# Product brief: small AC servo motor with holding brake

**Who it is for**
- Builders of packaging, handling and machine-tool axes. Some axes are vertical, and their load must not drop when the power fails.
- 12,000 a year. It is a mid-priced product: cost matters, but so do years without attention.

**Performance**
- 300 W; 1.96 N m continuous, 5.88 N m peak; 1500 rpm rated, 3000 rpm top speed.
- The 200 V three-phase amplifier gives up to 3.2 A continuous and 9 A peak.
- Shaft load 490 N radial at the tip and 98 N axial; bearings last 20,000 h at rated speed.
- With power off, the shaft holds 4.5 N m, with no more than 1° of play each way. 24 V releases it.
- Absolute position, 20 bits a turn, over a 5 V serial link (RS-485). Turns are still counted with the amplifier off, from a battery in the cable.

**Fits to**
- Machine: 90 mm square flange, pilot 80 h7 by 5 mm, four M6 on a 100 mm circle.
- Driven part: shaft end 14 h6, 25 mm long, tip 37 mm before the mounting face, key 5 x 5 x 20, M4 thread 10 mm deep.
- Power cable: six contacts, plug held by four M3 at 21.4 x 31.6 mm.
- Encoder cable: round ten-contact CM10 pattern, screws on an 18 mm square.

**Size and mass**
- At most 175 mm behind the mounting face.
- Within the 90 mm square, except for the connectors. These share one side and stay within 70 mm of the axis, caps on.
- At most 4.2 kg.

**Environment**
- IP67 apart from the shaft opening, which must keep out splashed gear oil.
- 40 °C ambient, no forced air.

**Open**
- Construction, processes and suppliers.

## Design

All positions are measured back from the mounting face.

## What the shaft end asks of everything behind it

**1. Brake between stator and rear bearing.** The bearing centres lie at 10.5 and 122.5 mm, 112 mm apart, and the load acts 47.5 mm ahead of the front one. The front bearing carries 490 × 159.5 / 112 = 698 N and the rear one 208 N. With the brake behind the rear bearing, the span would shrink by the brake's 37 mm to 75 mm. The front load would then be 800 N, and a 9.4 kN bearing would last (9400/800)³ million turns, or 18,000 h at 1500 rpm. That misses the target. As laid out it is 27,000 h.

**2. A 6004 in front, a 6202 behind.** A 6003, rated at 6.0 kN, would last only 7,000 h. The 6004 is held both ways and takes the 98 N. The 6202 slides in its seat against a wave washer, because aluminium shells and steel shaft grow differently.

**3. A C45 shaft.** At the inner end of the output keyway, 490 N × 22 mm over about 200 mm³ gives 54 MPa. Even tripled by the keyway's sharp edges, this stays below the steel's fatigue limit of about 250 MPa.

## Torque without a fan

**4. Twelve teeth, ten poles, a 32 mm stack.** The rotor is 54 mm across in a 55 mm bore, so the gap is 0.5 mm. At 1.96 N m the shear in the gap is 1.96 / (2π × 0.02725² × 0.032) = 13 kPa, a normal load for surface magnets without a fan. The two magnet rows stand 3° apart. Twelve teeth and ten poles cog 60 times a turn, every 6°, so half a period cancels the main ripple.

**5. Each tooth wound by itself.** In a one-piece core a needle would have to work through 2 mm slot openings. Separate teeth are open on all sides and take 62 turns of 0.53 mm wire. Four coils in series give an estimated 0.78 N m an ampere, so the torque alone needs 2.5 A continuous and 7.5 A at peak. I rate the motor at 2.8 A and 8 A, to cover friction and losses. At 3000 rpm the winding generates 0.78 × 314 / √3 = 141 V between leads, below the 200 V supply.

**6. Shrink fit first, resin when hot.** The aluminium frame grips the 82 mm core with 0.1 mm. That grip is gone after 0.1 / (82 × 11.4e-6) = 107 K, at about 127 °C, while the winding is class F. So the potting resin also fills a keyway and a groove in the frame. Peak torque puts 143 N on 0.75 × 32 mm of resin, 6 MPa.

## Holding a vertical axis

**7. Springs hold, the magnet releases.** Six springs of 64 N press an armature on a phenolic disc with a mean radius of 26.75 mm. Two faces at a friction of 0.35 hold 2 × 0.35 × 384 × 0.02675 = 7.2 N m. One face would hold 3.6 N m, too little.

**8. A square hub carries the disc.** It must slide, so it has 0.15 mm of play, which is 0.36° each way. The armature's notches on their spacers add 0.21°.

## Reading 20 bits behind a brake

**9. A disc on the motor's own shaft.** A complete encoder would add its own bearings and a coupling to the length. Here a glass disc is glued to a hub on the shaft end. One count at the track's 17 mm radius is 0.1 µm, so a disc only 0.005 mm off centre would mislead a single sensor by 49 counts. Two opposite sensors are averaged to cancel this. The board still needs a controller to do so, a 3.3 V regulator and an RS-485 driver; none is in the model yet. A battery-fed Hall chip counts turns.

**10. Dust and oil stay out.** An 18 x 30 x 6 seal sits in the pilot. A second lip seal behind the rear bearing keeps grease and brake dust from the disc.

## Shells that open where hands must reach

**11. Five shells.** Flange, frame, brake housing, bracket and cover are 26, 30, 66, 9.5 and 27.5 mm long, 159 mm together. In one long shell the brake's screws, which enter from the stator side, and the inner plugs would be out of reach. Each joint has a centring spigot and a 1 mm O-ring squeezed 18 %.

**12. Leads clear of the rotor.** Three phase leads rise from the resin to a keyed plug, and the brake's two leads have another. A moulded guard covers the rotor's end. Earth has its own screw in the housing. Seven thin wires join the encoder board to its receptacle.

## How each family is made

- **Flange, housing, bracket, cover:** die cast A380. At 12,000 a year the dies replace heavy milling. The shapes need draft, cored thick places and 0.5 mm of stock on turned seats.
- **Frame:** extruded 6063-T6, because its ribs run straight; bored and spigoted.
- **Core sheets:** stamped M400-50A, interlocked in the die.
- **Shaft, brake body, balance rings, encoder hub:** turned; the shaft's seats are ground.
- **Armature, end plate:** stamped and ground flat.
- **Brake hub:** sintered. **Friction disc:** pressed hot and faced. **Brake springs:** coiled. **Brake spacers:** parted from bar and ground to length.
- **Boards:** etched FR4. **Dust caps:** moulded TPE. **Labels:** die-cut polyester.
- **Insulators, bobbin, guard, encoder base:** moulded PBT-GF30.
- **Bought:** bearings, seals, O-rings, retaining rings, magnets, wire, wave and lock washers, code disc, chips, receptacles, plugs, keys, dowels, potting resin, screws.

## Order of assembly

1. Wind the teeth, close them to a ring and fit them into the hot frame. Solder the ring board, pour the resin, fit the guard.
2. Press rings and core packs on the shaft; glue and bind the magnets; balance.
3. Press the flange with its bearing onto the shaft; fit retaining ring and oil seal.
4. Pass the frame over the rotor and screw it to the flange.
5. Build the brake aside and wire it in the open housing. Plug in the stator as the housing approaches, then screw the housing on.
6. Lift the brake with 24 V. Press on its hub, then the rear bearing; fit the bracket.
7. Fit seal, encoder base, disc and board. Calibrate against a master, plug in the harness, close the cover.

For service, four screws free the cover and expose the encoder. The front screws lie in the mounting face, so the motor must leave the machine before the flange comes off.

## Check against the brief

| Target | Verdict |
|---|---|
| 300 W, 1.96 and 5.88 N m, 3000 rpm, current | To be tested; estimated 2.8 A and 8 A |
| 490 N, 98 N, 20,000 h | Fatigue life met, 27,000 h; grease life when hot to be tested |
| Hold 4.5 N m | Met, 7.2 N m at a friction of 0.35; enough down to 0.22 |
| Play 1° each way | Met, 0.57° when new |
| Release at 24 V | To be tested |
| 20 bits, turn count | To be tested after calibration, once the board is complete |
| 175 mm behind face | Met, 159 mm |
| 90 mm square | Met, 90 mm flange; only the connectors and their block stand out |
| Connectors within 70 mm | Met, 63.5 mm with cap |
| 4.2 kg | Met, 3.76 kg |
| Machine, shaft and cable fits | Met: pilot 79.98 x 5 mm, four 6.6 mm holes on 100 mm; shaft 14 h6 x 25 mm, tip at 37 mm, key 5 x 5 x 20, M4 10 mm deep; power plug's screws at 21.4 x 31.6 mm, encoder receptacle's on an 18 mm square |
| IP67, oil, 40 °C | To be tested |
| Mid price at 12,000 a year | Not costed; parts, dies and labour must be priced before release |

**Weak spots still open**
- The wire carries 2.8 / 0.22 = 13 A/mm² continuously and relies on the resin to lead heat away. No sensor watches the winding. It needs a thermistor, or proof that the amplifier's overload limit keeps it within class F.
- The brake starts with a 0.15 mm gap and should still lift at about 0.27 mm (estimate, to be tested), which leaves 0.12 mm for wear. Wear per emergency stop must be worked out; until then, years without attention aren't shown.
- The frame's rear spigot is only 1.0 mm thick over the resin groove, and both its spigots are only 0.65 mm thick over the keyway. The shrink fit's stress there has yet to be calculated; if it nears yield, the keyway must get shallower.
- The encoder board may reach 95 to 105 °C (estimate, to be tested), so its chips must be 125 °C grades, and the JST GH plug and header, rated to 85 °C, must give way to a hotter kind.

design.py (build123d, millimetres) builds the pieces and their assembly, and ends with product, the parts list, where each made piece names the folder of its shop programs. Its other words: bodies: what moves as one, the first standing still; joins: how the copies of a body hold; joints: a tree, each at 0 in the pose drawn; after: joints that move first; flexible: thin and springy; stops: copies that meet at the end of a range; springs: their two ends; cables: drawn only; order: each copy with the way it comes from, and how far; show: about six seconds of the product at work; stands: false if it is held, hung or bolted down; mounted: what a wall, door or bench holds; yearly: how many are made in a year; spec: the ratings, loads, sizes and flows of such a product; drives: what moves each axis; tools: tool points with their payload. Part 1 of 2:

FILE: design.py
"""AC servo motor, 300 W, 200 V, with holding brake, oil seal and absolute encoder.

Pieces on the axis are drawn in the motor's own frame: z runs back from the mounting face, y is up,
and the connectors lie toward -x. Sections are lists of (radius, z).
"""
import functools
import math

from build123d import *


# The five shells
half = 45
corner_d = 120
flange_t = 8
frame_z, housing_z, bracket_z, cover_z, length = 26, 56, 122, 131.5, 159
barrel_r, housing_r, bracket_r, cover_r = 44.8, 43.4, 43, 42.6
rib_in, rib_out = 20, 28
groove_w, groove_depth, groove_pitch = 1.6, 0.8, 3.4
long_rib_in, long_rib_foot = 14, 12
collar_end, collar_half, lug_end = 61, 16, 81
flute_pcd, flute_angle, flute_d, flute_end, flute_draft = 60.5, 61, 24, 116, 0.8  # flutes hollow the long ribs from inside
tie_side, tie_out = 24, 41
notch_w, notch_depth, notch_draft = 8.4, 4.5, 3
cover_flange_t, cover_wall = 4, 2.7
cup_r, cup_draft, cup_edge = 39.5, 2, 1.8
recess_w, recess_h, recess_depth = 41, 31, 0.3
blend_r, pip_at = 1.2, (-42, 15)
label_w, label_h, label_corner, film_t = 36, 25.5, 1.2, 0.15
plate_from, plate_length, plate_angle = 27, 28, 40
draft, core_draft = 0.6, 1.5
stock = 0.5  # left on the castings where they are turned
lead_in = 0.4
edge_break = 0.3  # round the mounting face, its holes and the dowels' holes

# Flange for M6 on a 100 mm circle with an 80 h7 pilot
mount_pcd, mount_hole = 100, 6.6
pilot_d, pilot_h = 79.98, 5

# Spigots, O-rings and dowels of the shell joints
spigot_h, spigot_play, register_depth = 3.5, 0.04, 3.7
frame_spigot_d, bracket_spigot_d, cover_spigot_d = 85, 81, 78
# Each O-ring is stretched 2.5 % onto its spigot; a cone at the register's mouth, wider than the ring, squeezes it 18 % into the corner
cord, ring_stretch, gland_depth, gland_w = 1, 2, 1.25, 1.55
# The spigots centre the shells; the dowels only clock them, and have play in the far half
frame_dowel_d, dowel_d, dowel_grip, dowel_play = 5, 3, 0.02, 0.2
inner_tie_side = 17
clear_m25, clear_m3, clear_m4 = 2.8, 3.4, 4.5
inner_head_d, inner_head_depth = 6, 3.5

# Power connector
block_x, block_z, block_w, block_h = 52.5, 72.5, 26, 38
window_w, window_h = 9, 24
plug_screws = (21.4, 31.6)
power_screw = (8.5, 7.5)
shroud_w, shroud_h, shroud_top, shroud_wall = 10.4, 27.4, 8, 1.2
power_flange_t, gasket_t, gasket_gap = 1.5, 0.6, 0.5
power_cap_w, power_cap_h, power_cap_t = 9.6, 32, 2.5
power_pins = {name: 3.5 * (2.5 - k) for k, name in enumerate(("W", "V", "U", "brake +", "brake -", "earth"))}
power_tail, socket_depth, inner_plug_t, inner_plug_length = 13, 6, 4.6, 10
earth_r, earth_angle, earth_z, earth_face_d, lock_washer_t, terminal_t, terminal_turn = 35, 211, 73.5, 9.5, 0.4, 0.8, -10

# Encoder connector, CM10 pattern
nose_x, nose_y, nose_z, nose_w = 43, -17, 147, 24.8
socket_square, socket_screws, socket_flange_t = 23, 18, 1.6
socket_d, socket_top, socket_tail, nose_bore = 13.6, 9, 5, 13
dust_cap_d, dust_cap_h, dust_cap_wall = 16.2, 8, 1.4
cap_grip = 0.4  # both soft caps are this much too tight

# Bearings 6004 and 6202, seals and retaining rings
front_bearing, front_bearing_z = (20, 42, 12), 4.5
rear_bearing, rear_bearing_z = (15, 35, 11), 117
front_ring_d, rear_ring_d, ring_gap = 27, 21.4, 0.3
oil_seal, dust_seal = (18, 30, 6), (12, 19, 3)  # both lips look forward: one to the machine's oil, the other to the rear bearing and the brake
hub_r, hub_end = 25, 20.5
wave_gap = 1.5
clip_t, clip_groove_w, clip_depth = 1.2, 1.3, 0.5
bore_clip_t, bore_groove_w, bore_groove_d = 1.75, 1.85, 44.5

# Shaft: its end is 14 h6 with a DIN 6885 key
tip_z, end_d, end_length = -37, 14, 25
key, key_z, keyway_depth, key_grip = (5, 20), -25, 3, 0.02
collar_d, core_seat_d, core_fit, seat_fit = 25, 22, 0.04, 0.01
hub_seat_d, encoder_seat_d, encoder_seat_z, tail_z = 19, 8, 137, 141
brake_key, brake_key_z, brake_keyway_depth = (6, 10), 111, 3.5

# Stator and rotor
stack_z, sheet_t, sheets = 25, 0.5, 64
stack = sheets * sheet_t
teeth, poles = 12, 10
stator_d, shrink_fit, stator_bore = 82, 0.1, 55
frame_swell = 0.07  # the spigots grow so much when the frame shrinks onto the stator, and are turned that much smaller
stator_keyway_w, stator_keyway_r, stator_key_angle = 4, 41.75, 45
lock_groove_w, lock_groove_depth = 1.5, 0.4
tooth_w, shoe_r, yoke_r, slot_opening = 6.5, 29, 36.6, 2
back_groove_w, back_groove_r, tongue_d, tongue_r = 3, 40.3, 1.5, 39.5
interlock_d, interlock_h, interlock_grip, stator_interlocks = 1.6, 0.25, 0.02, (32.5, 38.2)
liner_t, cheek_h, liner_draft, liner_r = 1.1, 6.5, 0.5, 0.5
coil_pin, coil_pin_d, coil_pin_length, coil_wire_d = (37.6, 4.5), 0.8, 8, 0.6
post_w, post_h, post_floor, wrap_d = 2.6, 4.3, 1, 2
resin_d, resin_cover, ring_board_d, ring_board_bore, board_t = 80, 1.9, 78.6, 57, 1.6
# Each phase from its lead to the star: (tooth, +1 if the current enters by the coil's first pin); all coils are wound alike
winding = {"U": [(0, -1), (11, 1), (5, -1), (6, 1)], "V": [(1, -1), (2, 1), (7, 1), (8, -1)], "W": [(3, 1), (4, -1), (10, 1), (9, -1)]}
phase_pads, phase_pad_r, phase_lead_d, brake_lead_d = {"U": 35, "V": 52, "W": 68}, 31, 1.6, 1.2
lead_lane_r, lead_bend_r, lead_pitch, lead_lean = 16.5, 5.5, 2, 30
guard_bore, guard_wall, guard_d, guard_pilot_h = 26.4, 1.5, 58.6, 2.5
core_flat, magnet_w, magnet_t, magnet_edge, skew = 23.8, 14, 3, 1.2, 3
magnet_length = stack / 2 - 0.5  # the two rows leave 1 mm for the scatter of stack and magnets
tape_t = 0.2
balance_d, balance_t, balance_pcd, balance_holes, balance_hole_d = 52, 3.5, 42, 10, 3
balance_bore = core_seat_d - 0.02  # brass grows more than the shaft, so it sits tighter than the core

# Brake
brake_d, brake_bore, brake_back, brake_length = 77, 26, 80, 24
brake_pcd, brake_angle, brake_dowel_angle = 68, 30, 27
brake_seat_play, brake_seat_h, pad_angles, pad_t, pad_in_r = 0.1, 4, (15, 105, 285), 4.5, 29.5
pad_w, dowel_pad_w = 14, 19
coil_in_d, coil_out_d, coil_depth, coil_edge = 39, 59, 18, 0.3
bobbin_play, bobbin_wall, bobbin_h, coil_wrap, resin_sink = 0.15, 0.9, 16.8, 0.7, 0.3
bobbin_r, bobbin_edge, gate_flat_draft = 0.5, 1.2, 1
chimney_d, chimney_bore, lead_angle = 7, 4, 270
air_gap, armature_t, lining_t, end_plate_t, end_plate_bore = 0.15, 4.5, 5, 3.2, 44
lining_d, lining_in_d = 60, 47
spacer_d, guide_play = 7, 0.25
spring_d, spring_wire, spring_coils, spring_free, spring_pocket_d, spring_pocket = 6, 1.1, 10, 21.2, 6.4, 16
square, square_round, square_play, brake_hub_z, brake_hub_t, hub_fit = 32, 4, 0.15, 109.3, 7, 0.03
hub_lead_in, hub_land = 0.8, 0.2

# Encoder
bearing_hub_d, bearing_hub_z, web_back = 42, 117, 125.5
base_z, base_boss_d, base_floor, base_h, base_wall = 134, 26, 2, 10, 2
encoder_pcd, encoder_angle, encoder_board_d = 55, 75, 63
disc_d, disc_bore, disc_t, disc_z, track_r = 42, 12, 1, 140.5, 17
encoder_hub_d, encoder_hub_end, encoder_fit, centring_room = 20, 143, 0.02, 0.2
pole_ring_d, pole_ring_t, turn_sensor_at = 22, 1, (0, -9)
header_at = (0, 17)

# Sizes that follow
rib_w = rib_out - rib_in
bracket_t = cover_z - bracket_z
tooth_pitch = 360 / teeth
half_slot = math.tan(math.radians(tooth_pitch / 2))
stack_end = stack_z + stack
ring_board_z = stack_end + cheek_h
resin_end = ring_board_z + board_t + resin_cover
brake_z = brake_back + brake_length
coil_floor = brake_z - coil_depth
coil_middle = (coil_in_d + coil_out_d) / 4
armature_z = brake_z + air_gap
lining_z = armature_z + armature_t
end_plate_z = lining_z + lining_t
spacer_length = end_plate_z - brake_z
pad_z, core_split = brake_back - pad_t, brake_back + stock
front_bearing_end = front_bearing_z + front_bearing[2]
rear_bearing_end = rear_bearing_z + rear_bearing[2]
cup_z = cover_z + cover_flange_t
encoder_board_z = base_z + base_h
boss_end = base_z + base_floor


def polar(r, angle):
    return r * math.cos(math.radians(angle)), r * math.sin(math.radians(angle))


def circle_of(pcd, count, start=0):
    return [polar(pcd / 2, start + k * 360 / count) for k in range(count)]


def pinwheel(x, y):
    return [(x, y), (-y, x), (-x, -y), (y, -x)]


def slope(angle):
    return math.tan(math.radians(angle))


mount_holes = circle_of(mount_pcd, 4, 45)
front_ties = pinwheel(-tie_side, tie_out)
rear_ties = pinwheel(tie_side, tie_out)
inner_ties = pinwheel(inner_tie_side, tie_out)[::2]
frame_dowel = rear_ties[0]
bracket_dowel = pinwheel(inner_tie_side, tie_out)[1]
brake_posts = circle_of(brake_pcd, 3, brake_angle)
brake_springs = circle_of(brake_pcd, 6, brake_angle + 30)
brake_mounts = [polar(brake_pcd / 2, a) for a in pad_angles]
brake_dowel = polar(brake_pcd / 2, brake_dowel_angle)
chimney_at = polar(coil_middle, lead_angle)
encoder_posts = circle_of(encoder_pcd, 3, encoder_angle)
earth_at = polar(earth_r, earth_angle)
tooth_angles = [(k + 0.5) * tooth_pitch for k in range(teeth)]
magnet_angles = [row * skew + k * 360 / poles for row in (0, 1) for k in range(poles)]
pin_places = [(coil_pin[0], side * coil_pin[1]) for side in (-1, 1)]
coil_pins = [polar(math.hypot(u, v), a + math.degrees(math.atan2(v, u))) for a in tooth_angles for u, v in pin_places]
lead_pads = [polar(phase_pad_r, a) for a in phase_pads.values()]
optical_sensors = circle_of(2 * track_r, 2)
power_screws = [power_screw, (-power_screw[0], -power_screw[1])]
plug_holes = [(i * plug_screws[0] / 2, j * plug_screws[1] / 2) for i in (-1, 1) for j in (-1, 1)]
socket_holes = pinwheel(socket_screws / 2, socket_screws / 2)
socket_contacts = circle_of(7.2, 8)
power_face = Plane((-block_x, 0, block_z), x_dir=(0, 0, 1), z_dir=(-1, 0, 0))
nose_face = Plane((-nose_x, nose_y, nose_z), x_dir=(0, 0, 1), z_dir=(-1, 0, 0))


# Holes: (mouth, way in, diameter, depth, kind); a tapped hole is drilled two pitches deeper
pitch_of = {2.5: 0.45, 3: 0.5, 4: 0.7}
back, forward, inward = (0, 0, 1), (0, 0, -1), (1, 0, 0)


def holes(places, z, way, d, depth, kind="drill"):
    return [((x, y, z), way, d, depth, kind) for x, y in places]


def side_holes(face, places, d, depth):
    return [(tuple(face.from_local_coords(p)), inward, d, depth, "tap") for p in places]


flange_holes = (holes(mount_holes, 0, back, mount_hole, flange_t + 1, "chamfer") + holes(front_ties, frame_z, forward, clear_m4, frame_z - notch_depth + 0.2)
                + holes([frame_dowel], frame_z, forward, frame_dowel_d + dowel_play, 5, "chamfer"))
frame_holes = (holes(front_ties, frame_z, back, 4, 11, "tap") + holes(front_ties, housing_z, forward, 4, 12, "tap")
               + holes([frame_dowel], frame_z, back, frame_dowel_d - dowel_grip, 6, "ream") + holes([frame_dowel], housing_z, forward, frame_dowel_d - dowel_grip, 6, "ream"))
housing_holes = (holes(front_ties, housing_z, back, clear_m4, lug_end - housing_z + 1) + holes([frame_dowel], housing_z, back, frame_dowel_d + dowel_play, 5, "chamfer")
                 + holes(rear_ties, bracket_z, forward, 3, 8, "tap") + holes(inner_ties, bracket_z, forward, 3, 7.5, "tap")
                 + holes([bracket_dowel], bracket_z, forward, dowel_d + dowel_play, 5, "chamfer")
                 + holes([earth_at], earth_z - stock, back, earth_face_d, stock, "flat") + holes([earth_at], earth_z, back, 3, brake_back - earth_z + 1, "tap")
                 + holes(brake_mounts, brake_back, forward, clear_m4, pad_t + 0.5) + holes([brake_dowel], brake_back, forward, dowel_d + dowel_play, pad_t + 0.5)
                 + side_holes(power_face, plug_holes, 3, 6) + side_holes(power_face, power_screws, 2.5, 6))
bracket_holes = (holes(rear_ties, cover_z, forward, clear_m3, bracket_t + 0.2) + holes(inner_ties, cover_z, forward, inner_head_d, inner_head_depth, "flat")
                 + holes(inner_ties, cover_z - inner_head_depth, forward, clear_m3, bracket_t - inner_head_depth + 0.2) + holes([bracket_dowel], cover_z, forward, dowel_d - dowel_grip, bracket_t + 0.2, "ream")
                 + holes(encoder_posts, base_z, forward, 3, 9.5, "tap"))
cover_holes = holes(rear_ties, cover_z, back, clear_m3, cover_flange_t + 1) + side_holes(nose_face, socket_holes, 2.5, 4.8)
brake_holes = (holes(brake_springs, brake_z, forward, spring_pocket_d, spring_pocket, "flat") + holes(brake_posts, brake_z, forward, 4, 8.3, "tap")
               + holes(brake_mounts, brake_back, back, 4, 8.7, "tap") + holes([brake_dowel], brake_back, back, dowel_d - dowel_grip, 6, "ream")
               + holes([chimney_at], brake_back, back, chimney_d, coil_floor - brake_back + 0.5))
shaft_holes = holes([(0, 0)], tip_z, back, 4, 10, "tap") + holes([(0, 0)], tail_z, forward, 3, 8, "tap")
end_plate_holes = holes(circle_of(brake_pcd, 3), 0, back, clear_m4, end_plate_t + 1)


def pilot_hole(d, depth, kind):
    """The drill's diameter and depth under a tap or reamer."""
    if kind == "tap":
        return round(d - pitch_of[d], 2), depth + 2 * pitch_of[d]
    if kind == "ream":
        return round(d - 0.2, 1), depth + 0.6
    return d, depth


def drilled(table):
    """The room that a table of holes takes, with the drills' points."""
    room = []
    for mouth, way, d, depth, kind in table:
        core, deep = pilot_hole(d, depth, kind)
        point = 0 if kind == "flat" else 0.3 * core
        steps = [(d / 2, depth), (core / 2, depth)] if core < d else []
        entry = [(d / 2 + edge_break, 0), (d / 2, edge_break)] if kind in ("ream", "chamfer") else [(d / 2, 0)]
        face = Face(Wire.make_polygon([(r, 0, z) for r, z in [(0, 0), *entry, *steps, (core / 2, deep), (0, deep + point)]]))
        room.append(Solid.revolve(face, 360, Axis.Z).moved(Plane(mouth, z_dir=way).location))
    return room


def pins(places, z, d, to, lean=1):
    """Tapered core pins that stand on the plane at z, and take the metal out of thick places."""
    way = (0, 0, math.copysign(1, to - z))
    return [Solid.make_cone(d / 2, d / 2 - abs(to - z) * slope(lean), abs(to - z), Plane((x, y, z), z_dir=way)) for x, y in places]


def section(points, radius=0, rounded=()):
    """Half a section through the axis, to be revolved; the corners named by their numbers are rounded."""
    with BuildSketch(Plane.XZ) as outline:
        Polygon(*points, align=None)
        if rounded:
            fillet([outline.vertices().sort_by_distance(points[k])[0] for k in rounded], radius)
    return outline.sketch


def register(d, z, way):
    """A bore for a spigot, with the O-ring's cone at its mouth, from the face at z inward."""
    r = d / 2
    return [(r + gland_depth, z), (r, z + way * gland_w), (r, z + way * register_depth)]


def spigot(d, z, way):
    """A spigot on the face at z, from its tip to its root."""
    r = (d - spigot_play) / 2
    return [(r - lead_in, z + way * spigot_h), (r, z + way * (spigot_h - lead_in)), (r, z)]


def ribbed_outline():
    """The barrel with its eight ribs."""
    with BuildSketch() as outline:
        Circle(barrel_r)
        with GridLocations(rib_in + rib_out, 0, 2, 1):
            Rectangle(rib_w, 2 * half)
        with GridLocations(0, rib_in + rib_out, 1, 2):
            Rectangle(2 * half, rib_w)
        fillet(outline.vertices().filter_by(lambda v: abs(math.hypot(v.X, v.Y) - barrel_r) < 0.01 and min(abs(v.X), abs(v.Y)) > 1), 0.8)
    return outline.sketch


def lugged_outline(radius, corner):
    """The rear barrel with its four broad lugs."""
    with BuildSketch() as outline:
        Circle(radius)
        with PolarLocations(0, 4):
            Polygon((long_rib_foot - 2, half - 7), (rib_out, half - 17), (rib_out, half), (long_rib_in, half), align=None)
        spread = lambda v: math.hypot(v.X, v.Y)
        roots = outline.vertices().filter_by(lambda v: abs(spread(v) - radius) < 0.01 and min(abs(v.X), abs(v.Y)) > 1)
        fillet(roots, 2)
        fillet(outline.vertices().filter_by(lambda v: abs(spread(v) - math.hypot(long_rib_in, half)) < 0.01), 1.5)
        fillet(outline.vertices().filter_by(lambda v: abs(spread(v) - math.hypot(rib_out, half)) < 0.01), corner)
    return outline.sketch


def at_z(z, sketch):
    return sketch.moved(Location((0, 0, z)))


def root_blend(r, z):
    """The blend all round a barrel of radius r, behind a face at z."""
    with BuildPart() as blend:
        with BuildSketch(Plane.XZ):
            with BuildLine():
                Polyline((r - 0.1, z + blend_r), (r - 1, z + blend_r), (r - 1, z), (r + blend_r, z))
                RadiusArc((r + blend_r, z), (r - 0.1, z + blend_r), blend_r + 0.2)
            make_face()
        revolve(axis=Axis.Z)
    return blend.part


# Front flange
seal_r, seal_end = oil_seal[1] / 2, oil_seal[2] - pilot_h
front_seat_r = front_bearing[1] / 2
flange_front = [(pilot_d / 2 - lead_in, -pilot_h), (pilot_d / 2, lead_in - pilot_h), (pilot_d / 2, 0)]
flange_seal_bore = [(seal_r + lead_in, -pilot_h), (seal_r, 1 - pilot_h), (seal_r, seal_end), (seal_r - 0.7, seal_end)]
flange_bearing_bore = [(front_seat_r + lead_in, hub_end), (front_seat_r, hub_end - lead_in), (front_seat_r, front_bearing_z), (17, front_bearing_z),
                       (17, front_bearing_z - 2), (seal_r - 0.7, front_bearing_z - 2)]
flange_register = register(frame_spigot_d, frame_z, -1)
flange_front_pins = pins(rear_ties, -stock, 5.6, 16, 1.5) + pins(front_ties, notch_depth, 4, 15, 1.5)
flange_rear_pins = pins(front_ties, frame_z + stock, 4.1, 15, 1.5) + pins(rear_ties, frame_z + stock, 4.2, 20, 2) + pins(mount_holes, flange_t, 6.1, -stock, 1.5)


def flange_notches():
    """The room for the heads of the front screws; it runs on past the plate's edge."""
    with BuildPart() as notches:
        with BuildSketch(Plane.XY.offset(-stock)):
            with PolarLocations(0, 4):
                with Locations((-tie_side, tie_out + 4)):
                    SlotCenterToCenter(8, notch_w, rotation=90)
        extrude(amount=notch_depth + stock, taper=notch_draft)
    return notches.part


@functools.cache
def flange_casting():
    with BuildPart() as casting:
        with BuildSketch(Plane.XY.offset(-stock)) as plate:
            Rectangle(2 * half, 2 * half)
            Circle(corner_d / 2, mode=Mode.INTERSECT)
            fillet(plate.vertices(), 3)
        extrude(amount=flange_t + stock, taper=draft)
        extrude(at_z(-stock, ribbed_outline()), frame_z + 2 * stock, taper=draft)
        # Pilot, with a hollow round the seal's boss
        tip = -pilot_h - stock
        revolve(section([(0, tip), (pilot_d / 2 + stock, tip), (pilot_d / 2 + stock + 0.2, -stock), (0, -stock)]), Axis.Z)
        revolve(section([(19.5, tip), (20, -1.5), (35.5, -1.5), (36, tip)], 1, (1, 2)), Axis.Z, mode=Mode.SUBTRACT)
        # Room for the winding round the bearing's hub, and four ribs to the hub
        top = frame_z + stock
        revolve(section([(hub_r + 0.6, 2.5), (40.2, 2.5), (41, top), (0, top), (0, hub_end + stock), (hub_r, hub_end + stock)], 1.5, (0, 1)), Axis.Z, mode=Mode.SUBTRACT)
        with BuildSketch(Plane.XY.offset(2)):
            with PolarLocations(33, 4, 45):
                Rectangle(19, 3.6)
        extrude(amount=11, taper=2)
        revolve(section([(0, tip), (seal_r - stock, tip), (seal_r - stock - 0.35, seal_end - stock), (seal_r - 1.2, seal_end - stock), (seal_r - 1.45, front_bearing_z + stock),
                         (front_seat_r - stock - 0.6, front_bearing_z + stock), (front_seat_r - stock, top), (0, top)]), Axis.Z, mode=Mode.SUBTRACT)
        add(flange_notches(), mode=Mode.SUBTRACT)
        add(flange_front_pins + flange_rear_pins, mode=Mode.SUBTRACT)
    return casting.part


def mounting_face(flange):
    return flange.faces().filter_by(Plane.XY).filter_by_position(Axis.Z, -0.01, 0.01).sort_by(SortBy.AREA)[-1]


def make_front_flange():
    with BuildPart() as flange:
        add(flange_casting())
        revolve(section([(0, -pilot_h), *flange_front, (corner_d, 0), (corner_d, -10), (0, -10)]), Axis.Z, mode=Mode.SUBTRACT)
        revolve(section([(0, -pilot_h), *flange_seal_bore, *flange_bearing_bore[::-1], (38, hub_end), (38, flange_register[-1][1]), *flange_register[::-1],
                         (corner_d, frame_z), (corner_d, frame_z + 5), (0, frame_z + 5)]), Axis.Z, mode=Mode.SUBTRACT)
        with Locations((0, 0, front_bearing_end + bore_groove_w / 2)):
            Cylinder(bore_groove_d / 2, bore_groove_w, mode=Mode.SUBTRACT)
        add(drilled(flange_holes), mode=Mode.SUBTRACT)
        chamfer(mounting_face(flange).outer_wire().edges(), edge_break)
    return flange.part


# Frame
frame_start, frame_end = frame_z - spigot_h, housing_z + spigot_h
frame_bore = [(stator_d / 2 + 0.3, frame_end), (stator_d / 2, frame_end - 0.6), (stator_d / 2, stack_z), (stator_d / 2 - 1, stack_z), (stator_d / 2 - 1, frame_start)]
lock_groove_r, lock_groove_z = stator_d / 2 + lock_groove_depth, stack_end
frame_front_spigot, frame_rear_spigot = spigot(frame_spigot_d - frame_swell, frame_z, -1), spigot(frame_spigot_d - frame_swell, housing_z, 1)


def frame_profile():
    """The extruded section's outside: two grooves run along each rib."""
    with BuildSketch() as profile:
        add(ribbed_outline())
        with PolarLocations(0, 4):
            with Locations(*[(side * (rib_in + rib_out) / 2 + k * groove_pitch / 2, half) for side in (-1, 1) for k in (-1, 1)]):
                RectangleRounded(groove_w, 2 * groove_depth, 0.5, mode=Mode.SUBTRACT)
    return profile.sketch


def make_frame():
    with BuildPart() as frame:
        extrude(at_z(frame_start, frame_profile()), frame_end - frame_start)
        revolve(section([(0, frame_end), *frame_bore, (0, frame_start)]), Axis.Z, mode=Mode.SUBTRACT)
        for end in (frame_front_spigot, frame_rear_spigot):
            revolve(section([*end, (corner_d, end[-1][1]), (corner_d, end[0][1])]), Axis.Z, mode=Mode.SUBTRACT)
        # The stator's resin fills a groove behind the stack and a keyway along it, and locks it both ways without play
        with Locations((0, 0, lock_groove_z + lock_groove_w / 2)):
            Cylinder(lock_groove_r, lock_groove_w, mode=Mode.SUBTRACT)
        with BuildSketch(Plane.XY.offset(frame_start)):
            Rectangle(stator_keyway_r, stator_keyway_w, rotation=stator_key_angle, align=(Align.MIN, Align.CENTER))
        extrude(amount=frame_end - frame_start, mode=Mode.SUBTRACT)
        add(drilled(frame_holes), mode=Mode.SUBTRACT)
    return frame.part


# Brake housing
brake_seat_r, brake_seat_end = (brake_d + brake_seat_play) / 2, brake_back + brake_seat_h
housing_room = [(0, housing_z - stock), (40.8, housing_z - stock), (39.9, core_split), (brake_seat_r - stock - 0.1, core_split), (brake_seat_r - stock, brake_seat_end),
                (39.8, brake_seat_end), (40.25, bracket_z + stock), (0, bracket_z + stock)]
housing_brake_seat = [(brake_seat_r + 0.5, brake_seat_end), (brake_seat_r, brake_seat_end - 1), (brake_seat_r, brake_back), (pad_in_r - 1, brake_back)]
housing_front_register, housing_rear_register = register(frame_spigot_d, housing_z, 1), register(bracket_spigot_d, bracket_z, -1)
housing_front_pins = pins(rear_ties, housing_z - stock, 4.5, 73, 1.2) + pins(front_ties, housing_z - stock, 4.1, 70, 1.2)
housing_rear_pins = pins(front_ties, lug_end, 4, 70, 1.2)
housing_flutes = pins(circle_of(flute_pcd, 4, flute_angle), housing_z - stock, flute_d, flute_end, flute_draft)
housing_side_pins = [pin.moved(power_face.location) for pin in pins(plug_holes, 0, 2.3, -7, 1.5)]


@functools.cache
def housing_casting():
    start = housing_z - stock
    with BuildPart() as casting:
        extrude(at_z(start, lugged_outline(housing_r, 1.5)), bracket_z + stock - start, taper=draft)
        # Collar, with a flat across each side
        with BuildSketch(Plane.XY.offset(start)) as collar:
            Circle(barrel_r)
            with PolarLocations(0, 4):
                with Locations((2, half - 4)):
                    Rectangle(2 * collar_half + 4, 8)
            fillet(collar.vertices().filter_by(lambda v: abs(math.hypot(v.X, v.Y) - barrel_r) < 0.01 and min(abs(v.X), abs(v.Y)) > 1), 0.8)
        extrude(amount=collar_end - start, taper=draft)
        # Short lugs for the middle screws, and the pad under the connector block
        with BuildSketch(Plane.XY.offset(start)):
            with PolarLocations(0, 4):
                with Locations((-tie_side, half - 7)):
                    RectangleRounded(rib_w, 14, 0.8)
            with Locations((4 - half, 0)):
                Rectangle(8, 2 * tie_side)
        extrude(amount=lug_end - start, taper=draft)
        with BuildSketch(power_face.offset(-15)):
            RectangleRounded(block_w + 0.4, block_h + 0.4, 1.2)
        extrude(amount=15, taper=1)
        fillet(casting.faces().sort_by(Axis.X)[0].edges(), 0.6)
        # Blends behind the collar, the short lugs and the connector block
        barrel = lambda z: housing_r - (z - start) * slope(draft)
        add(root_blend(barrel(collar_end), collar_end))
        with BuildPart(mode=Mode.PRIVATE) as lug_blend:
            add(root_blend(barrel(lug_end), lug_end))
            with Locations((-tie_side, half - 7, lug_end)):
                Box(rib_w - 1.2, 14, 4, mode=Mode.INTERSECT)
        with PolarLocations(0, 4):
            add(lug_blend.part)
        with BuildPart(mode=Mode.PRIVATE) as block_blend:
            add(root_blend(barrel(block_z + block_w / 2), block_z + block_w / 2))
            with Locations((-half, 0, block_z + block_w / 2)):
                Box(20, block_h - 3, 4, mode=Mode.INTERSECT)
        add(block_blend.part)
        revolve(section(housing_room), Axis.Z, mode=Mode.SUBTRACT)
        # Three pads that carry the brake; the first runs on under its dowel
        with BuildSketch(Plane.XY.offset(core_split)):
            for angle, wide in [((pad_angles[0] + brake_dowel_angle) / 2, dowel_pad_w), *[(a, pad_w) for a in pad_angles[1:]]]:
                with Locations(polar(pad_in_r + 8, angle)):
                    RectangleRounded(16, wide, 2.5, rotation=angle)
            Circle(housing_r - 2, mode=Mode.INTERSECT)
        extrude(amount=pad_z - core_split, taper=3)
        add(housing_flutes, mode=Mode.SUBTRACT)
        # Window for the receptacle, and the boss for the earth screw
        with BuildSketch(power_face):
            RectangleRounded(window_w + 1, window_h + 1, 2)
        extrude(amount=-17, taper=2, mode=Mode.SUBTRACT)
        with BuildSketch(Plane.XY.offset(core_split)):
            with Locations(polar(earth_r + 1.2, earth_angle)):
                SlotCenterToCenter(2.4, 8.4, rotation=earth_angle)
        extrude(amount=earth_z - stock - core_split, taper=2)
        add(housing_front_pins + housing_rear_pins + housing_side_pins, mode=Mode.SUBTRACT)
    return casting.part


def make_brake_housing():
    with BuildPart() as housing:
        add(housing_casting())
        for bore, way in ((housing_front_register, -1), (housing_rear_register, 1)):
            face, floor = bore[0][1], bore[-1][1]
            revolve(section([*bore, (0, floor), (0, face + way * 5), (corner_d, face + way * 5), (corner_d, face)]), Axis.Z, mode=Mode.SUBTRACT)
        revolve(section([(0, brake_seat_end), *housing_brake_seat, (0, brake_back)]), Axis.Z, mode=Mode.SUBTRACT)
        add(drilled(housing_holes), mode=Mode.SUBTRACT)
    return housing.part


# Rear bracket
rear_seat_r, wave_floor = rear_bearing[1] / 2 + 0.01, rear_bearing_end + wave_gap
bearing_hub_r, dust_seal_r, dust_seal_z = bearing_hub_d / 2, dust_seal[1] / 2, boss_end - dust_seal[2]
bracket_spigot, bracket_recess_r = spigot(bracket_spigot_d, bracket_z, -1), 38.2
bracket_bearing_bore = [(rear_seat_r + lead_in, bearing_hub_z), (rear_seat_r, bearing_hub_z + lead_in), (rear_seat_r, wave_floor), (8, wave_floor)]
bracket_seal_bore = [(dust_seal_r + 0.3, boss_end), (dust_seal_r, boss_end - 0.6), (dust_seal_r, dust_seal_z), (8, dust_seal_z)]
bracket_boss = [(base_boss_d / 2 - lead_in, boss_end), (base_boss_d / 2, boss_end - lead_in), (base_boss_d / 2, base_z)]
bracket_register = register(cover_spigot_d, cover_z, -1)
bracket_pins = pins(rear_ties, cover_z + stock, 3.1, bracket_z - stock, 1.5) + pins(pinwheel(inner_tie_side, tie_out), cover_z + stock, 2.7, bracket_z + 3, 2)


@functools.cache
def bracket_casting():
    start, top = bracket_z - stock, cover_z + stock
    with BuildPart() as casting:
        extrude(at_z(start, lugged_outline(bracket_r, 2.5)), top - start, taper=core_draft)
        # The web lies back behind the spigot, clear of the brake's screws
        spigot_r, hub, tip = bracket_spigot_d / 2 + stock, bearing_hub_r, bracket_z - spigot_h - stock
        revolve(section([(0, bearing_hub_z - stock), (hub, bearing_hub_z - stock), (hub + 0.3, start), (bracket_recess_r, start), (bracket_recess_r + 0.2, tip), (spigot_r, tip),
                         (spigot_r + 0.15, start), (spigot_r + 0.15, start + 1), (hub, start + 1), (hub, base_z + stock), (base_boss_d / 2 + stock + 0.1, base_z + stock),
                         (base_boss_d / 2 + stock, boss_end + stock), (0, boss_end + stock)]), Axis.Z)
        revolve(section([(hub + 0.3, web_back), (38.2, web_back), (38.6, top), (38.6, boss_end), (hub - 0.2, boss_end)], 0.6, (0, 1)), Axis.Z, mode=Mode.SUBTRACT)
        # Three posts for the encoder, tied to the hub
        with BuildSketch(Plane.XY.offset(web_back - 1)):
            with PolarLocations(encoder_pcd / 2, 3, encoder_angle):
                Circle(3.9)
                with Locations((-5, 0)):
                    Rectangle(7, 3.6)
        extrude(amount=base_z + stock - web_back + 1, taper=2)
        revolve(section([(0, bearing_hub_z - stock), (rear_seat_r - stock, bearing_hub_z - stock), (rear_seat_r - stock - 0.4, wave_floor - stock), (7.5, wave_floor - stock),
                         (7.8, boss_end + stock), (0, boss_end + stock)]), Axis.Z, mode=Mode.SUBTRACT)
        add(bracket_pins, mode=Mode.SUBTRACT)
    return casting.part


def make_rear_bracket():
    with BuildPart() as bracket:
        add(bracket_casting())
        revolve(section([(0, 110), (corner_d, 110), (corner_d, bracket_z), *bracket_spigot[::-1], (30, bracket_z - spigot_h), (30, bearing_hub_z), *bracket_bearing_bore, *bracket_seal_bore[::-1], *bracket_boss,
                         (34, base_z), (34, bracket_register[-1][1]), *bracket_register[::-1], (corner_d, cover_z), (corner_d, 140), (0, 140)]), Axis.Z, mode=Mode.SUBTRACT)
        add(drilled(bracket_holes), mode=Mode.SUBTRACT)
    return bracket.part


# Encoder cover
cover_spigot = spigot(cover_spigot_d, cover_z, -1)
cover_room = [(0, cover_z - spigot_h - stock), (36.8, cover_z - spigot_h - stock), (35.9, length - cover_wall), (0, length - cover_wall)]


@functools.cache
def cover_casting():
    start = cover_z - stock
    with BuildPart() as cup:
        with BuildSketch(Plane.XY.offset(cup_z)) as outline:
            Circle(cup_r)
            with Locations((-30, nose_y)):
                Rectangle(40, nose_w)
            fillet(outline.vertices().filter_by(lambda v: abs(math.hypot(v.X, v.Y) - cup_r) < 0.01 and v.X < 0), 2)
        extrude(amount=length - cup_z, taper=cup_draft)
        fillet(cup.faces().sort_by(Axis.Z)[-1].edges(), cup_edge)
        split(bisect_by=nose_face, keep=Keep.BOTTOM)
    with BuildPart() as casting:
        extrude(at_z(start, lugged_outline(cover_r, 2.5)), cup_z - start, taper=cup_draft)
        fillet(casting.faces().sort_by(Axis.Z)[-1].edges(), 0.6)
        add(cup.part)
        # Blend at the cup's root, a pip on one lug, and the spigot
        add(root_blend(cup_r, cup_z))
        with Locations((*pip_at, cup_z)):
            Cone(0.8, 0.4, 0.3, align=(Align.CENTER, Align.CENTER, Align.MIN))
        spigot_r = cover_spigot_d / 2 + stock
        revolve(section([(0, start - spigot_h), (spigot_r, start - spigot_h), (spigot_r + 0.15, start), (0, start)]), Axis.Z)
        revolve(section(cover_room, 1.5, (2,)), Axis.Z, mode=Mode.SUBTRACT)
        with BuildSketch(nose_face):
            Circle(nose_bore / 2 + 0.6)
        extrude(amount=-20, taper=2, mode=Mode.SUBTRACT)
        with BuildSketch(Plane.XY.offset(length)):
            RectangleRounded(recess_w, recess_h, 1)
        extrude(amount=-recess_depth, taper=20, mode=Mode.SUBTRACT)
    return casting.part


def make_encoder_cover():
    with BuildPart() as cover:
        add(cover_casting())
        revolve(section([(0, cover_z - spigot_h), *cover_spigot, (corner_d, cover_z), (corner_d, bracket_z), (0, bracket_z)]), Axis.Z, mode=Mode.SUBTRACT)
        add(drilled(cover_holes), mode=Mode.SUBTRACT)
    return cover.part


def make_rear_label():
    with BuildPart() as label:
        with BuildSketch():
            RectangleRounded(label_w, label_h, label_corner)
        extrude(amount=film_t)
    return label.part


def make_rating_label():
    with BuildPart() as label:
        revolve(section([(barrel_r, 0), (barrel_r + film_t, 0), (barrel_r + film_t, plate_length), (barrel_r, plate_length)]), Axis.Z, plate_angle)
    return label.part


# Connectors: z points out of the motor from the gasket's outer face, x to the rear
def power_flange_outline():
    ear = [(5, 14.5), (11.6, 9.5), (11.6, -5), (7.6, -7), (7.6, -14.5)]
    with BuildSketch() as outline:
        Polygon(*ear, *[(-x, -y) for x, y in ear], align=None)
        fillet(outline.vertices(), 1)
        with Locations(*power_screws):
            Circle(clear_m25 / 2, mode=Mode.SUBTRACT)
    return outline.sketch


stator_ways, brake_ways = [power_pins[name] for name in "UVW"], [power_pins[name] for name in ("brake +", "brake -")]


def inner_plug_outline(ways, play=0):
    """A plug for those contacts, with a key along one side."""
    with BuildSketch() as outline:
        with Locations((0, sum(ways) / len(ways))):
            Rectangle(inner_plug_t + play, max(ways) - min(ways) + 2.7 + play)
        with Locations((inner_plug_t / 2, max(ways))):
            Rectangle(1 + play, 1 + play)
    return outline.sketch


def make_power_receptacle():
    with BuildPart() as receptacle:
        extrude(power_flange_outline(), power_flange_t, dir=(0, 0, 1))
        with BuildSketch():
            RectangleRounded(shroud_w, shroud_h, 0.8)
            with Locations((shroud_w / 2, -12)):
                Circle(0.8)
        extrude(amount=shroud_top)
        with BuildSketch(Plane.XY.offset(shroud_top)):
            RectangleRounded(shroud_w - 2 * shroud_wall, shroud_h - 2 * shroud_wall, 1)
        extrude(amount=power_flange_t - shroud_top, mode=Mode.SUBTRACT)
        with BuildSketch():
            with Locations(*[(0, y) for y in power_pins.values()]):
                Circle(0.8)
        extrude(amount=shroud_top - 1)
        # The insulator runs right through the window. Its contacts end on the floors of two keyed sockets and of the earth's cavity, over 6 mm from the casting
        with BuildSketch():
            RectangleRounded(window_w - 2, window_h - 1, 1)
        extrude(amount=-power_tail)
        with BuildSketch(Plane.XY.offset(-power_tail)):
            add([inner_plug_outline(ways) for ways in (stator_ways, brake_ways)])
            with Locations((0, power_pins["earth"])):
                Circle(1.1)
        extrude(amount=socket_depth, mode=Mode.SUBTRACT)
    return receptacle.part


def make_inner_plug(ways):
    """A crimp housing as it sits in its socket."""
    # Its latch is left off
    with BuildPart() as plug:
        extrude(inner_plug_outline(ways, 0.04), inner_plug_length, dir=(0, 0, -1))
        chamfer(plug.faces().sort_by(Axis.Z)[-1].edges(), 0.3)
    return plug.part


def make_power_gasket():
    with BuildPart() as gasket:
        with BuildSketch():
            add(power_flange_outline())
            RectangleRounded(window_w + 1, window_h + 1, 2, mode=Mode.SUBTRACT)
        extrude(amount=gasket_t, dir=(0, 0, 1))
    return gasket.part


power_plug_w, power_plug_h, power_plug_depth = shroud_w - 2 * shroud_wall + cap_grip, shroud_h - 2 * shroud_wall + cap_grip, 3


def make_power_cap():
    with BuildPart() as cap:
        with BuildSketch():
            RectangleRounded(power_cap_w, power_cap_h, 1)
        extrude(amount=power_cap_t, taper=2)
        fillet(cap.faces().sort_by(Axis.Z)[-1].edges(), 0.4)
        # The plug that sticks in the shroud
        with BuildSketch():
            RectangleRounded(power_plug_w, power_plug_h, 1 + cap_grip / 2)
        extrude(amount=-power_plug_depth)
        chamfer(cap.faces().sort_by(Axis.Z)[0].edges(), 0.5)
        with BuildSketch(Plane.XY.offset(-power_plug_depth)):
            RectangleRounded(power_plug_w - 2.6, power_plug_h - 2.6, 1)
        extrude(amount=power_plug_depth + 0.7, taper=2, mode=Mode.SUBTRACT)
    return cap.part


def socket_flange_outline():
    with BuildSketch() as outline:
        RectangleRounded(socket_square, socket_square, 2)
        with Locations(*socket_holes):
            Circle(clear_m25 / 2, mode=Mode.SUBTRACT)
    return outline.sketch


def make_encoder_receptacle():
    with BuildPart() as receptacle:
        extrude(socket_flange_outline(), socket_flange_t)
        revolve(section([(0, -socket_tail), (5.8, -socket_tail), (5.8, 0), (socket_d / 2, 0), (socket_d / 2, socket_top - 0.5), (socket_d / 2 - 0.5, socket_top),
                         (5.6, socket_top), (5.6, 3), (0, 3)]), Axis.Z)
        # Ten contacts and the keyway's rib
        with BuildSketch(Plane.XY.offset(3)):
            with Locations(*socket_contacts, *circle_of(2.6, 2)):
                Circle(0.4)
            with Locations((0, 5.5)):
                Rectangle(1.4, 1.4)
        extrude(amount=5)
    return receptacle.part


def make_encoder_gasket():
    with BuildPart() as gasket:
        with BuildSketch():
            add(socket_flange_outline())
            Circle(nose_bore / 2 + 0.6, mode=Mode.SUBTRACT)
        extrude(amount=gasket_t)
    return gasket.part


def make_encoder_cap():
    with BuildPart() as cap:
        with BuildSketch():
            Circle(dust_cap_d / 2)
        extrude(amount=dust_cap_h, taper=2)
        fillet(cap.faces().sort_by(Axis.Z)[-1].edges(), 2.2)
        # A rib to pull it by, and the pip in its crown
        with BuildSketch():
            with Locations(polar(dust_cap_d / 2 - 0.7, 15)):
                Circle(1.5)
        extrude(amount=5, taper=3)
        with Locations((0, 0, dust_cap_h - 0.6)):
            Sphere(1.1)
        grip, inside = (socket_d - cap_grip) / 2, dust_cap_h - dust_cap_wall
        revolve(section([(0, 0), (grip + 0.4, 0), (grip + 0.07, 0.6), (grip, inside - 0.5), (grip - 0.4, inside), (0, inside)]), Axis.Z, mode=Mode.SUBTRACT)
    return cap.part


def make_cap_screw(d, long, washer=0):
    head, tip, top = {3: 5.5, 4: 7}[d], washer - long, washer + d
    with BuildPart() as screw:
        revolve(section([(0, tip), (0.39 * d, tip), (d / 2, tip + 0.12 * d), (d / 2, washer), (head / 2, washer), (head / 2, top - 0.1 * d), (head / 2 - 0.1 * d, top), (0, top)]), Axis.Z)
        if washer:
            revolve(section([(0, 0), (head / 2, 0), (head / 2, washer - 0.2), (head / 2 - 0.2, washer), (0, washer)]), Axis.Z)
        with BuildSketch(Plane.XY.offset(top)):
            RegularPolygon({3: 2.5, 4: 3}[d] / 2, 6, major_radius=False)
        extrude(amount=-0.55 * d, mode=Mode.SUBTRACT)
    return screw.part


def make_pan_screw(d, long, washers=0):
    head, high = {2.5: (5, 2.1), 3: (5.6, 2.4)}[d]
    with BuildPart() as screw:
        revolve(section([(0, washers - long), (0.39 * d, washers - long), (d / 2, 0.12 * d + washers - long), (d / 2, washers), (head / 2, washers), (head / 2, washers + high), (0, washers + high)],
                        0.55 * high, (5,)), Axis.Z)
        if washers:
            revolve(section([(0, 0), (d + 0.5, 0), (d + 0.5, 0.5), (d - 0.2, 0.5), (d - 0.2, washers), (0, washers)]), Axis.Z)
        with BuildSketch(Plane.XY.offset(washers + high)):
            Rectangle(d, 0.25 * d)
            Rectangle(0.25 * d, d)
        extrude(amount=-0.55 * high, mode=Mode.SUBTRACT)
    return screw.part


def make_dowel(d, long):
    with BuildPart() as dowel:
        Cylinder(d / 2, long, align=(Align.CENTER, Align.CENTER, Align.MIN))
        chamfer(dowel.edges().filter_by(GeomType.CIRCLE), 0.3)
    return dowel.part


ring_inset = (gland_depth + gland_w - math.hypot(gland_depth, gland_w)) / 2


def make_o_ring(spigot_d):
    """As it sits, stretched, in the corner of its spigot."""
    with BuildPart() as ring:
        Torus(spigot_d / 2 + ring_inset, cord / 2)
    return ring.part


def make_ring(bore, outside, high):
    """A plain ring on z = 0: a bearing's ring, or a wound band."""
    with BuildPart() as ring:
        with BuildSketch():
            Circle(outside / 2)
            Circle(bore / 2, mode=Mode.SUBTRACT)
        extrude(amount=high)
    return ring.part


def make_lip_seal(bore, outside, wide):
    """The closed side lies on z = wide; the lip is drawn free, and presses on the shaft."""
    # Its rubber rim is sold oversize, and is drawn as it sits in its bore
    a, b = bore / 2, outside / 2
    wall = (b - a) / 4
    with BuildPart() as seal:
        revolve(section([(b, 0), (b, wide - 0.4), (b - 0.4, wide), (a + 0.4, wide), (a + 0.4, 0.45 * wide), (a - 0.15, 0.25 * wide), (a + 0.4, 0.1 * wide), (a + 0.4 + wall, 0.1 * wide),
                         (a + 0.4 + wall, wide - wall), (b - wall, wide - wall), (b - wall, 0)]), Axis.Z)
    return seal.part


def make_shaft_clip(d):
    """DIN 471 ring, as it sits in its groove."""
    root = d / 2 - clip_depth
    with BuildPart() as clip:
        with BuildSketch():
            with Locations((0, -0.5)):
                Circle(root + 2.1)
            with Locations((-2.6, root + 1.5), (2.6, root + 1.5)):
                Circle(2)
                Circle(0.9, mode=Mode.SUBTRACT)
            Circle(root, mode=Mode.SUBTRACT)
            with Locations((0, root + 2)):
                Rectangle(1.6, 8, mode=Mode.SUBTRACT)
        extrude(amount=clip_t)
    return clip.part


def make_bore_clip():
    """DIN 472 ring, as it sits in its groove."""
    rim = bore_groove_d / 2
    with BuildPart() as clip:
        with BuildSketch():
            Circle(rim)
            with Locations((0, 0.8)):
                Circle(rim - 3.2, mode=Mode.SUBTRACT)
            with Locations(polar(rim - 3.2, 68), polar(rim - 3.2, 112)):
                Circle(2.7)
                Circle(1.2, mode=Mode.SUBTRACT)
            with Locations((0, rim)):
                Rectangle(11, 14, mode=Mode.SUBTRACT)
        extrude(amount=bore_clip_t)
    return clip.part


def make_wave_washer():
    # It stands about 3 high when free, and is drawn 0.2 higher than its gap
    outside, bore, thick, rise = rear_bearing[1] - 0.6, 27, 0.35, wave_gap + 0.2
    wave = [(x, (rise - thick) * (1 + math.cos(2 * math.pi * x / 16)) / 2) for x in range(-18, 19)]
    with BuildPart() as washer:
        with BuildSketch(Plane.XZ):
            with BuildLine():
                under, over = Spline(*wave), Spline(*[(x, z + thick) for x, z in wave])
                Line(under @ 0, over @ 0)
                Line(under @ 1, over @ 1)
            make_face()
        extrude(amount=20, both=True)
        add(make_ring(bore, outside, 4).moved(Location((0, 0, -1))), mode=Mode.INTERSECT)
    return washer.part


# Shaft, from its tip to the encoder
track_r_seal, front_r, rear_r = oil_seal[0] / 2, (front_bearing[0] + seat_fit) / 2, (rear_bearing[0] + seat_fit) / 2
core_r, hub_seat_r, stub_r = (core_seat_d + core_fit) / 2, (hub_seat_d + hub_fit) / 2, (encoder_seat_d + encoder_fit) / 2
end_r, shoulder_z, collar_end_z, core_seat_end = (end_d - 0.006) / 2, tip_z + end_length, stack_z - balance_t, stack_end + balance_t + 1
shaft_front = [(end_r - 0.5, tip_z), (end_r, tip_z + 0.5), (end_r, shoulder_z), (track_r_seal - 0.6, shoulder_z), (track_r_seal, shoulder_z + 2), (track_r_seal, seal_end + 0.4),
               (front_r - 0.3, seal_end + 0.4), (front_r, seal_end + 0.7), (front_r, front_bearing_end), (collar_d / 2, front_bearing_end)]
shaft_rear = [(stub_r - 0.3, tail_z), (stub_r, tail_z - 0.3), (stub_r, encoder_seat_z), (dust_seal[0] / 2 - 0.3, encoder_seat_z), (dust_seal[0] / 2, encoder_seat_z - 0.8),
              (dust_seal[0] / 2, rear_bearing_end + 0.6), (rear_r - 0.3, rear_bearing_end + 0.6), (rear_r, rear_bearing_end), (rear_r, rear_bearing_z),
              (hub_seat_r - 0.3, rear_bearing_z), (hub_seat_r, rear_bearing_z - 0.5), (hub_seat_r, brake_hub_z), (core_r - 0.3, brake_hub_z), (core_r - 0.3, core_seat_end + 1),
              (core_r, core_seat_end), (core_r, collar_end_z), (collar_d / 2, collar_end_z)]
clip_groove_r, clip_groove_z = front_bearing[0] / 2 - clip_depth, front_bearing_z - clip_groove_w
keyways = [(*key, key_z, end_d / 2 - keyway_depth), (*brake_key, brake_key_z, hub_seat_d / 2 - brake_keyway_depth)]


def key_plane(z, floor):
    return Plane((0, floor, z), x_dir=(0, 0, 1), z_dir=(0, 1, 0))


def make_shaft():
    with BuildPart() as shaft:
        revolve(section([(0, tip_z), *shaft_front, *shaft_rear[::-1], (0, tail_z)]), Axis.Z)
        revolve(section([(clip_groove_r, clip_groove_z), (front_r + 1, clip_groove_z), (front_r + 1, front_bearing_z), (clip_groove_r, front_bearing_z)]), Axis.Z, mode=Mode.SUBTRACT)
        for wide, long, z, floor in keyways:
            with BuildSketch(key_plane(z, floor)):
                SlotOverall(long, wide - key_grip)
            extrude(amount=wide, mode=Mode.SUBTRACT)
        add(drilled(shaft_holes), mode=Mode.SUBTRACT)
    return shaft.part


def make_key(wide, long):
    with BuildPart() as parallel_key:
        with BuildSketch():
            SlotOverall(long, wide)
        extrude(amount=wide)
        chamfer(parallel_key.faces().filter_by(Plane.XY).edges(), 0.25)
    return parallel_key.part


# Rotor
def rotor_outline():
    """A flat for each magnet, with a low rib between neighbours."""
    side, rib = magnet_w / 2 + 0.1, core_flat + 0.6
    corners = [(rib, -side), (core_flat, -side), (core_flat, side), (rib, side)]
    return [polar(math.hypot(x, y), k * 360 / poles + math.degrees(math.atan2(y, x))) for k in range(poles) for x, y in corners]


def interlocked(outline, places):
    """A sheet with half-sheared pegs, which the die presses into the pits of the next."""
    with BuildPart() as sheet:
        extrude(outline, sheet_t, dir=(0, 0, 1))
        with Locations(*[(x, y, sheet_t) for x, y in places]):
            Cylinder(interlock_d / 2, interlock_h, align=(Align.CENTER, Align.CENTER, Align.MIN))
        with Locations(*places):
            Cylinder((interlock_d - interlock_grip) / 2, interlock_h, align=(Align.CENTER, Align.CENTER, Align.MIN), mode=Mode.SUBTRACT)
    return sheet.part


rotor_interlocks = circle_of(balance_pcd, poles // 2)  # each pack's last pegs stand in the pockets of its balance ring


def make_rotor_sheet():
    with BuildSketch() as outline:
        Polygon(*rotor_outline(), align=None)
        Circle(core_seat_d / 2, mode=Mode.SUBTRACT)
    return interlocked(outline.sketch, rotor_interlocks)


def make_magnet():
    with BuildPart() as magnet:
        with BuildSketch():
            with BuildLine():
                edge = core_flat + magnet_edge
                Polyline((edge, -magnet_w / 2), (core_flat, -magnet_w / 2), (core_flat, magnet_w / 2), (edge, magnet_w / 2))
                ThreePointArc((edge, magnet_w / 2), (core_flat + magnet_t, 0), (edge, -magnet_w / 2))
            make_face()
        extrude(amount=magnet_length, dir=(0, 0, 1))
    return magnet.part


def make_balance_ring():
    with BuildPart() as ring:
        with BuildSketch():
            Circle(balance_d / 2)
            Circle(balance_bore / 2, mode=Mode.SUBTRACT)
        extrude(amount=balance_t)
        chamfer(ring.faces().sort_by(Axis.Z)[-1].edges(), lead_in)
        # Pockets for balancing putty
        with BuildSketch():
            with PolarLocations(balance_pcd / 2, balance_holes):
                Circle(balance_hole_d / 2)
        extrude(amount=balance_t, mode=Mode.SUBTRACT)
    return ring.part


# Stator, with a tooth along +x
def slot_edge(u, off):
    """The point at u along a tooth that lies so far off the slot's centre line."""
    return u, u * half_slot - off / math.cos(math.radians(tooth_pitch / 2))

def segment_outline():
    """One tooth with its twelfth of the yoke: a tongue at one joint, its groove at the other."""
    far = stator_d / 2 + 1
    side = [slot_edge(stator_bore / 2 - 2, slot_opening / 2), slot_edge(shoe_r, slot_opening / 2), (shoe_r, tooth_w / 2), (yoke_r, tooth_w / 2), slot_edge(yoke_r, 0), slot_edge(far, 0)]
    with BuildSketch() as outline:
        Polygon(*[(u, -v) for u, v in side], *side[::-1], align=None)
        Circle((stator_d + shrink_fit) / 2, mode=Mode.INTERSECT)
        Circle(stator_bore / 2, mode=Mode.SUBTRACT)
        with Locations(polar(tongue_r, tooth_pitch / 2)):
            Circle(tongue_d / 2)
        with Locations(polar(tongue_r, -tooth_pitch / 2)):
            Circle(tongue_d / 2, mode=Mode.SUBTRACT)
        # The winder holds the tooth by this groove; later it fills with resin
        with Locations((back_groove_r, 0)):
            Rectangle(2, back_groove_w, align=(Align.MIN, Align.CENTER), mode=Mode.SUBTRACT)
    return outline.sketch


def make_stator_sheet():
    return interlocked(segment_outline(), [(u, 0) for u in stator_interlocks])


coil_in, coil_out, coil_core = shoe_r + liner_t, yoke_r - liner_t, tooth_w / 2 + liner_t
cheeks = [(shoe_r + liner_t / 2, 2 * slot_edge(shoe_r, 0.3)[1]), (yoke_r - liner_t / 2, 2 * slot_edge(coil_out, 0.3)[1])]


def make_tooth_insulator():
    """Half a bobbin: the head stands on the tooth's end, and two skirts line its slots to the middle of the stack."""
    inner, outer = cheeks[0][1] / 2, cheeks[1][1] / 2
    with BuildPart() as insulator:
        with BuildSketch():
            Polygon((shoe_r, tooth_w / 2), (yoke_r, tooth_w / 2), (yoke_r, outer), (coil_out, outer), (coil_out, coil_core), (coil_in, coil_core), (coil_in, inner), (shoe_r, inner), align=None)
            mirror(about=Plane.XZ)
        extrude(amount=stack / 2 - 0.1, dir=(0, 0, -1), taper=liner_draft)
        with BuildSketch(Plane.YZ.offset(shoe_r + liner_t / 2)) as bridge:
            Rectangle(2 * coil_core, liner_t, align=(Align.CENTER, Align.MIN))
            fillet(bridge.vertices().group_by(Axis.Y)[-1], 1)
        extrude(amount=yoke_r - shoe_r - liner_t)
        for u, wide in cheeks:
            with BuildSketch():
                with Locations((u, 0)):
                    Rectangle(liner_t, wide)
            extrude(amount=cheek_h, taper=liner_draft)
        # The corners that the wire lies in are rounded, over the bridge and down the skirts
        at_cheek = lambda p: min(abs(p.X - coil_in), abs(p.X - coil_out)) < 0.2 and abs(p.Y) < coil_core + 0.1
        round_core = lambda p: -stack / 3 < p.Z < liner_t + 0.01 and abs(p.Z) > 0.01
        fillet(insulator.edges().filter_by(lambda edge: at_cheek(edge.center()) and round_core(edge.center())), liner_r)
        # Two posts for the coil's pins, with a slot for the wire above each, and a pit for the pack's last peg
        with BuildSketch():
            with Locations(*pin_places):
                Rectangle(post_w, post_w)
        extrude(amount=post_h, taper=liner_draft)
        with BuildSketch(Plane.XY.offset(post_h)):
            with Locations(*pin_places):
                Circle(coil_pin_d / 2)
        extrude(amount=post_floor - post_h, mode=Mode.SUBTRACT)
        with BuildSketch(Plane.XY.offset(post_h)):
            with Locations(*[(cheeks[1][0], v) for _, v in pin_places]):
                Rectangle(liner_t + 0.4, 2 * coil_wire_d)
        extrude(amount=cheek_h - post_h, taper=-3, mode=Mode.SUBTRACT)
        with Locations((stator_interlocks[0], 0)):
            Cylinder(interlock_d / 2 + 0.2, 2 * (interlock_h + 0.05), mode=Mode.SUBTRACT)
    return insulator.part


def make_coil_pin():
    # The knurl on its foot stands 0.05 proud and cuts its own grooves in the post; it is drawn plain
    with BuildPart() as pin:
        Cylinder(coil_pin_d / 2, coil_pin_length, align=(Align.CENTER, Align.CENTER, Align.MIN))
        chamfer(pin.edges().filter_by(GeomType.CIRCLE), 0.3)
    return pin.part


def coil_body():
    """The winding's outside, about the middle of the stack: it fills its half of each slot."""
    with BuildPart() as body:
        for u in (coil_in, coil_out):
            wide = slot_edge(u, 0.25)[1]
            with BuildSketch(Plane.YZ.offset(u)):
                RectangleRounded(2 * wide, stack + 2 * (liner_t + wide - coil_core), wide - coil_core + 1)
        loft()
    return body.part


def make_stator_coil():
    with BuildPart() as coil:
        add(coil_body())
        with BuildSketch(Plane.YZ):
            RectangleRounded(2 * coil_core, stack + 2 * liner_t, 1)
        extrude(amount=yoke_r, mode=Mode.SUBTRACT)
        fillet([edge for end in coil.faces().filter_by(Plane.YZ) for edge in end.inner_wires().edges()], liner_r)
        # The winder lays each end through its slot, and wraps it round its pin
        with Locations(*[(u, v, stack / 2 + post_h + coil_wire_d) for u, v in pin_places]):
            Cylinder(coil_wire_d / 2, coil_pin[0] - coil_out + 1, rotation=(0, 90, 0), align=(Align.CENTER, Align.CENTER, Align.MAX))
            Cylinder(wrap_d / 2, 2 * coil_wire_d)
            Cylinder(coil_pin_d / 2, 2 * coil_wire_d, mode=Mode.SUBTRACT)
    return coil.part


def make_stator_resin():
    """Resin round both ends of the winding and over the ring board, joined through the slots' openings and the grooves in the segments' backs."""
    # It also fills the slots between coils, liners and core
    with BuildPart() as wound_tooth:
        with Locations((0, 0, stack_z + stack / 2)):
            add(coil_body())
        for u, wide in cheeks:
            with Locations((u, 0, stack_z + stack / 2)):
                Box(liner_t, wide, stack + 2 * cheek_h)
        # The posts with their gates' stubs and pins, and the peg on the yoke
        with Locations(*[(u, v, stack_z + stack / 2) for u, v in pin_places]):
            Box(post_w + 0.2, post_w + 0.2, stack + 2 * cheek_h)
        with Locations(*[(u, v, ring_board_z) for u, v in pin_places]):
            Cylinder(coil_pin_d / 2, post_floor + coil_pin_length - cheek_h, align=(Align.CENTER, Align.CENTER, Align.MIN))
        with Locations((stator_interlocks[1], 0, stack_end)):
            Cylinder(interlock_d / 2 + 0.05, 2 * (interlock_h + 0.05))
    inner, outer, rim, groove_end = stator_bore / 2 + 0.1, resin_d / 2, stator_d / 2, lock_groove_z + lock_groove_w
    with BuildPart() as resin:
        revolve(section([(inner, stack_z - cheek_h), (outer, stack_z - cheek_h), (outer, stack_z), (inner, stack_z)]), Axis.Z)
        revolve(section([(inner, stack_end), (lock_groove_r, stack_end), (lock_groove_r, groove_end), (outer, groove_end), (outer, resin_end), (inner, resin_end)]), Axis.Z)
        with BuildSketch(Plane.XY.offset(stack_z)):
            with PolarLocations(stator_bore / 2 + 1, teeth):
                Rectangle(1.6, slot_opening)
            with PolarLocations(back_groove_r, teeth, tooth_pitch / 2):
                Rectangle(rim - back_groove_r - 0.03, back_groove_w, align=(Align.MIN, Align.CENTER))
            with Locations(polar(back_groove_r, stator_key_angle)):
                Rectangle(stator_keyway_r - back_groove_r, back_groove_w, rotation=stator_key_angle, align=(Align.MIN, Align.CENTER))
            with Locations(polar(rim + 0.1, stator_key_angle)):
                Rectangle(stator_keyway_r - rim - 0.1, stator_keyway_w, rotation=stator_key_angle, align=(Align.MIN, Align.CENTER))
        extrude(amount=stack)
        with PolarLocations(0, teeth, tooth_pitch / 2):
            add(wound_tooth.part, mode=Mode.SUBTRACT)
        with Locations((0, 0, ring_board_z)):
            add(make_ring(ring_board_bore, ring_board_d, board_t), mode=Mode.SUBTRACT)
        with BuildSketch(Plane.XY.offset(ring_board_z)):
            with Locations(*lead_pads):
                Circle(phase_lead_d / 2 + 0.1)
        extrude(amount=resin_end - ring_board_z, mode=Mode.SUBTRACT)
    return resin.part


pin_hole_d, phase_hole_d, clocking_hole_d = 1.1, 1.5, 2
clocking_hole = polar(coil_pin[0] - 0.6, stator_key_angle)  # a fixture's pin holds it in line with the frame's keyway


def make_ring_board():
    with BuildPart() as board:
        with BuildSketch():
            Circle(ring_board_d / 2)
            Circle(ring_board_bore / 2, mode=Mode.SUBTRACT)
            for places, d in ((coil_pins, pin_hole_d), (lead_pads, phase_hole_d), ([clocking_hole], clocking_hole_d)):
                with Locations(*places):
                    Circle(d / 2, mode=Mode.SUBTRACT)
        extrude(amount=board_t)
    return board.part


guard_pilot_r, guard_h = stator_bore / 2, brake_back - resin_end - 0.5


def make_lead_guard():
    """It covers the rotor's end and the shaft, from the stator's resin to the brake's back: nothing turns in the room where the leads lie."""
    r, lean = guard_bore / 2, guard_h * slope(1)
    with BuildPart() as guard:
        revolve(section([(r + lean, 0), (guard_pilot_r - guard_wall, 0), (guard_pilot_r - guard_wall + 0.1, -guard_pilot_h), (guard_pilot_r - lead_in, -guard_pilot_h),
                         (guard_pilot_r, -guard_pilot_h + 1), (guard_pilot_r, 0), (guard_d / 2, 0), (guard_d / 2, guard_wall), (r + lean + guard_wall, guard_wall),
                         (r + guard_wall, guard_h), (r, guard_h)], 0.6, (0, 1, 8)), Axis.Z)
    return guard.part


def make_lock_washer():
    """DIN 6798 A, pressed flat: its teeth bite into terminal and casting."""
    with BuildPart() as washer:
        with BuildSketch():
            Circle(3)
            Circle(1.6, mode=Mode.SUBTRACT)
            with PolarLocations(3, 9):
                Rectangle(1.4, 0.5, mode=Mode.SUBTRACT)
        extrude(amount=lock_washer_t)
    return washer.part


def make_earth_terminal():
    with BuildPart() as terminal:
        with BuildSketch():
            Circle(2.8)
            Rectangle(3, 6, align=(Align.CENTER, Align.MIN))
            Circle(1.6, mode=Mode.SUBTRACT)
        extrude(amount=-terminal_t)
        with BuildSketch(Plane.XZ.offset(-4.5)):
            with Locations((0, -1.6)):
                Circle(1.6)
        extrude(amount=-4.5)
    return terminal.part
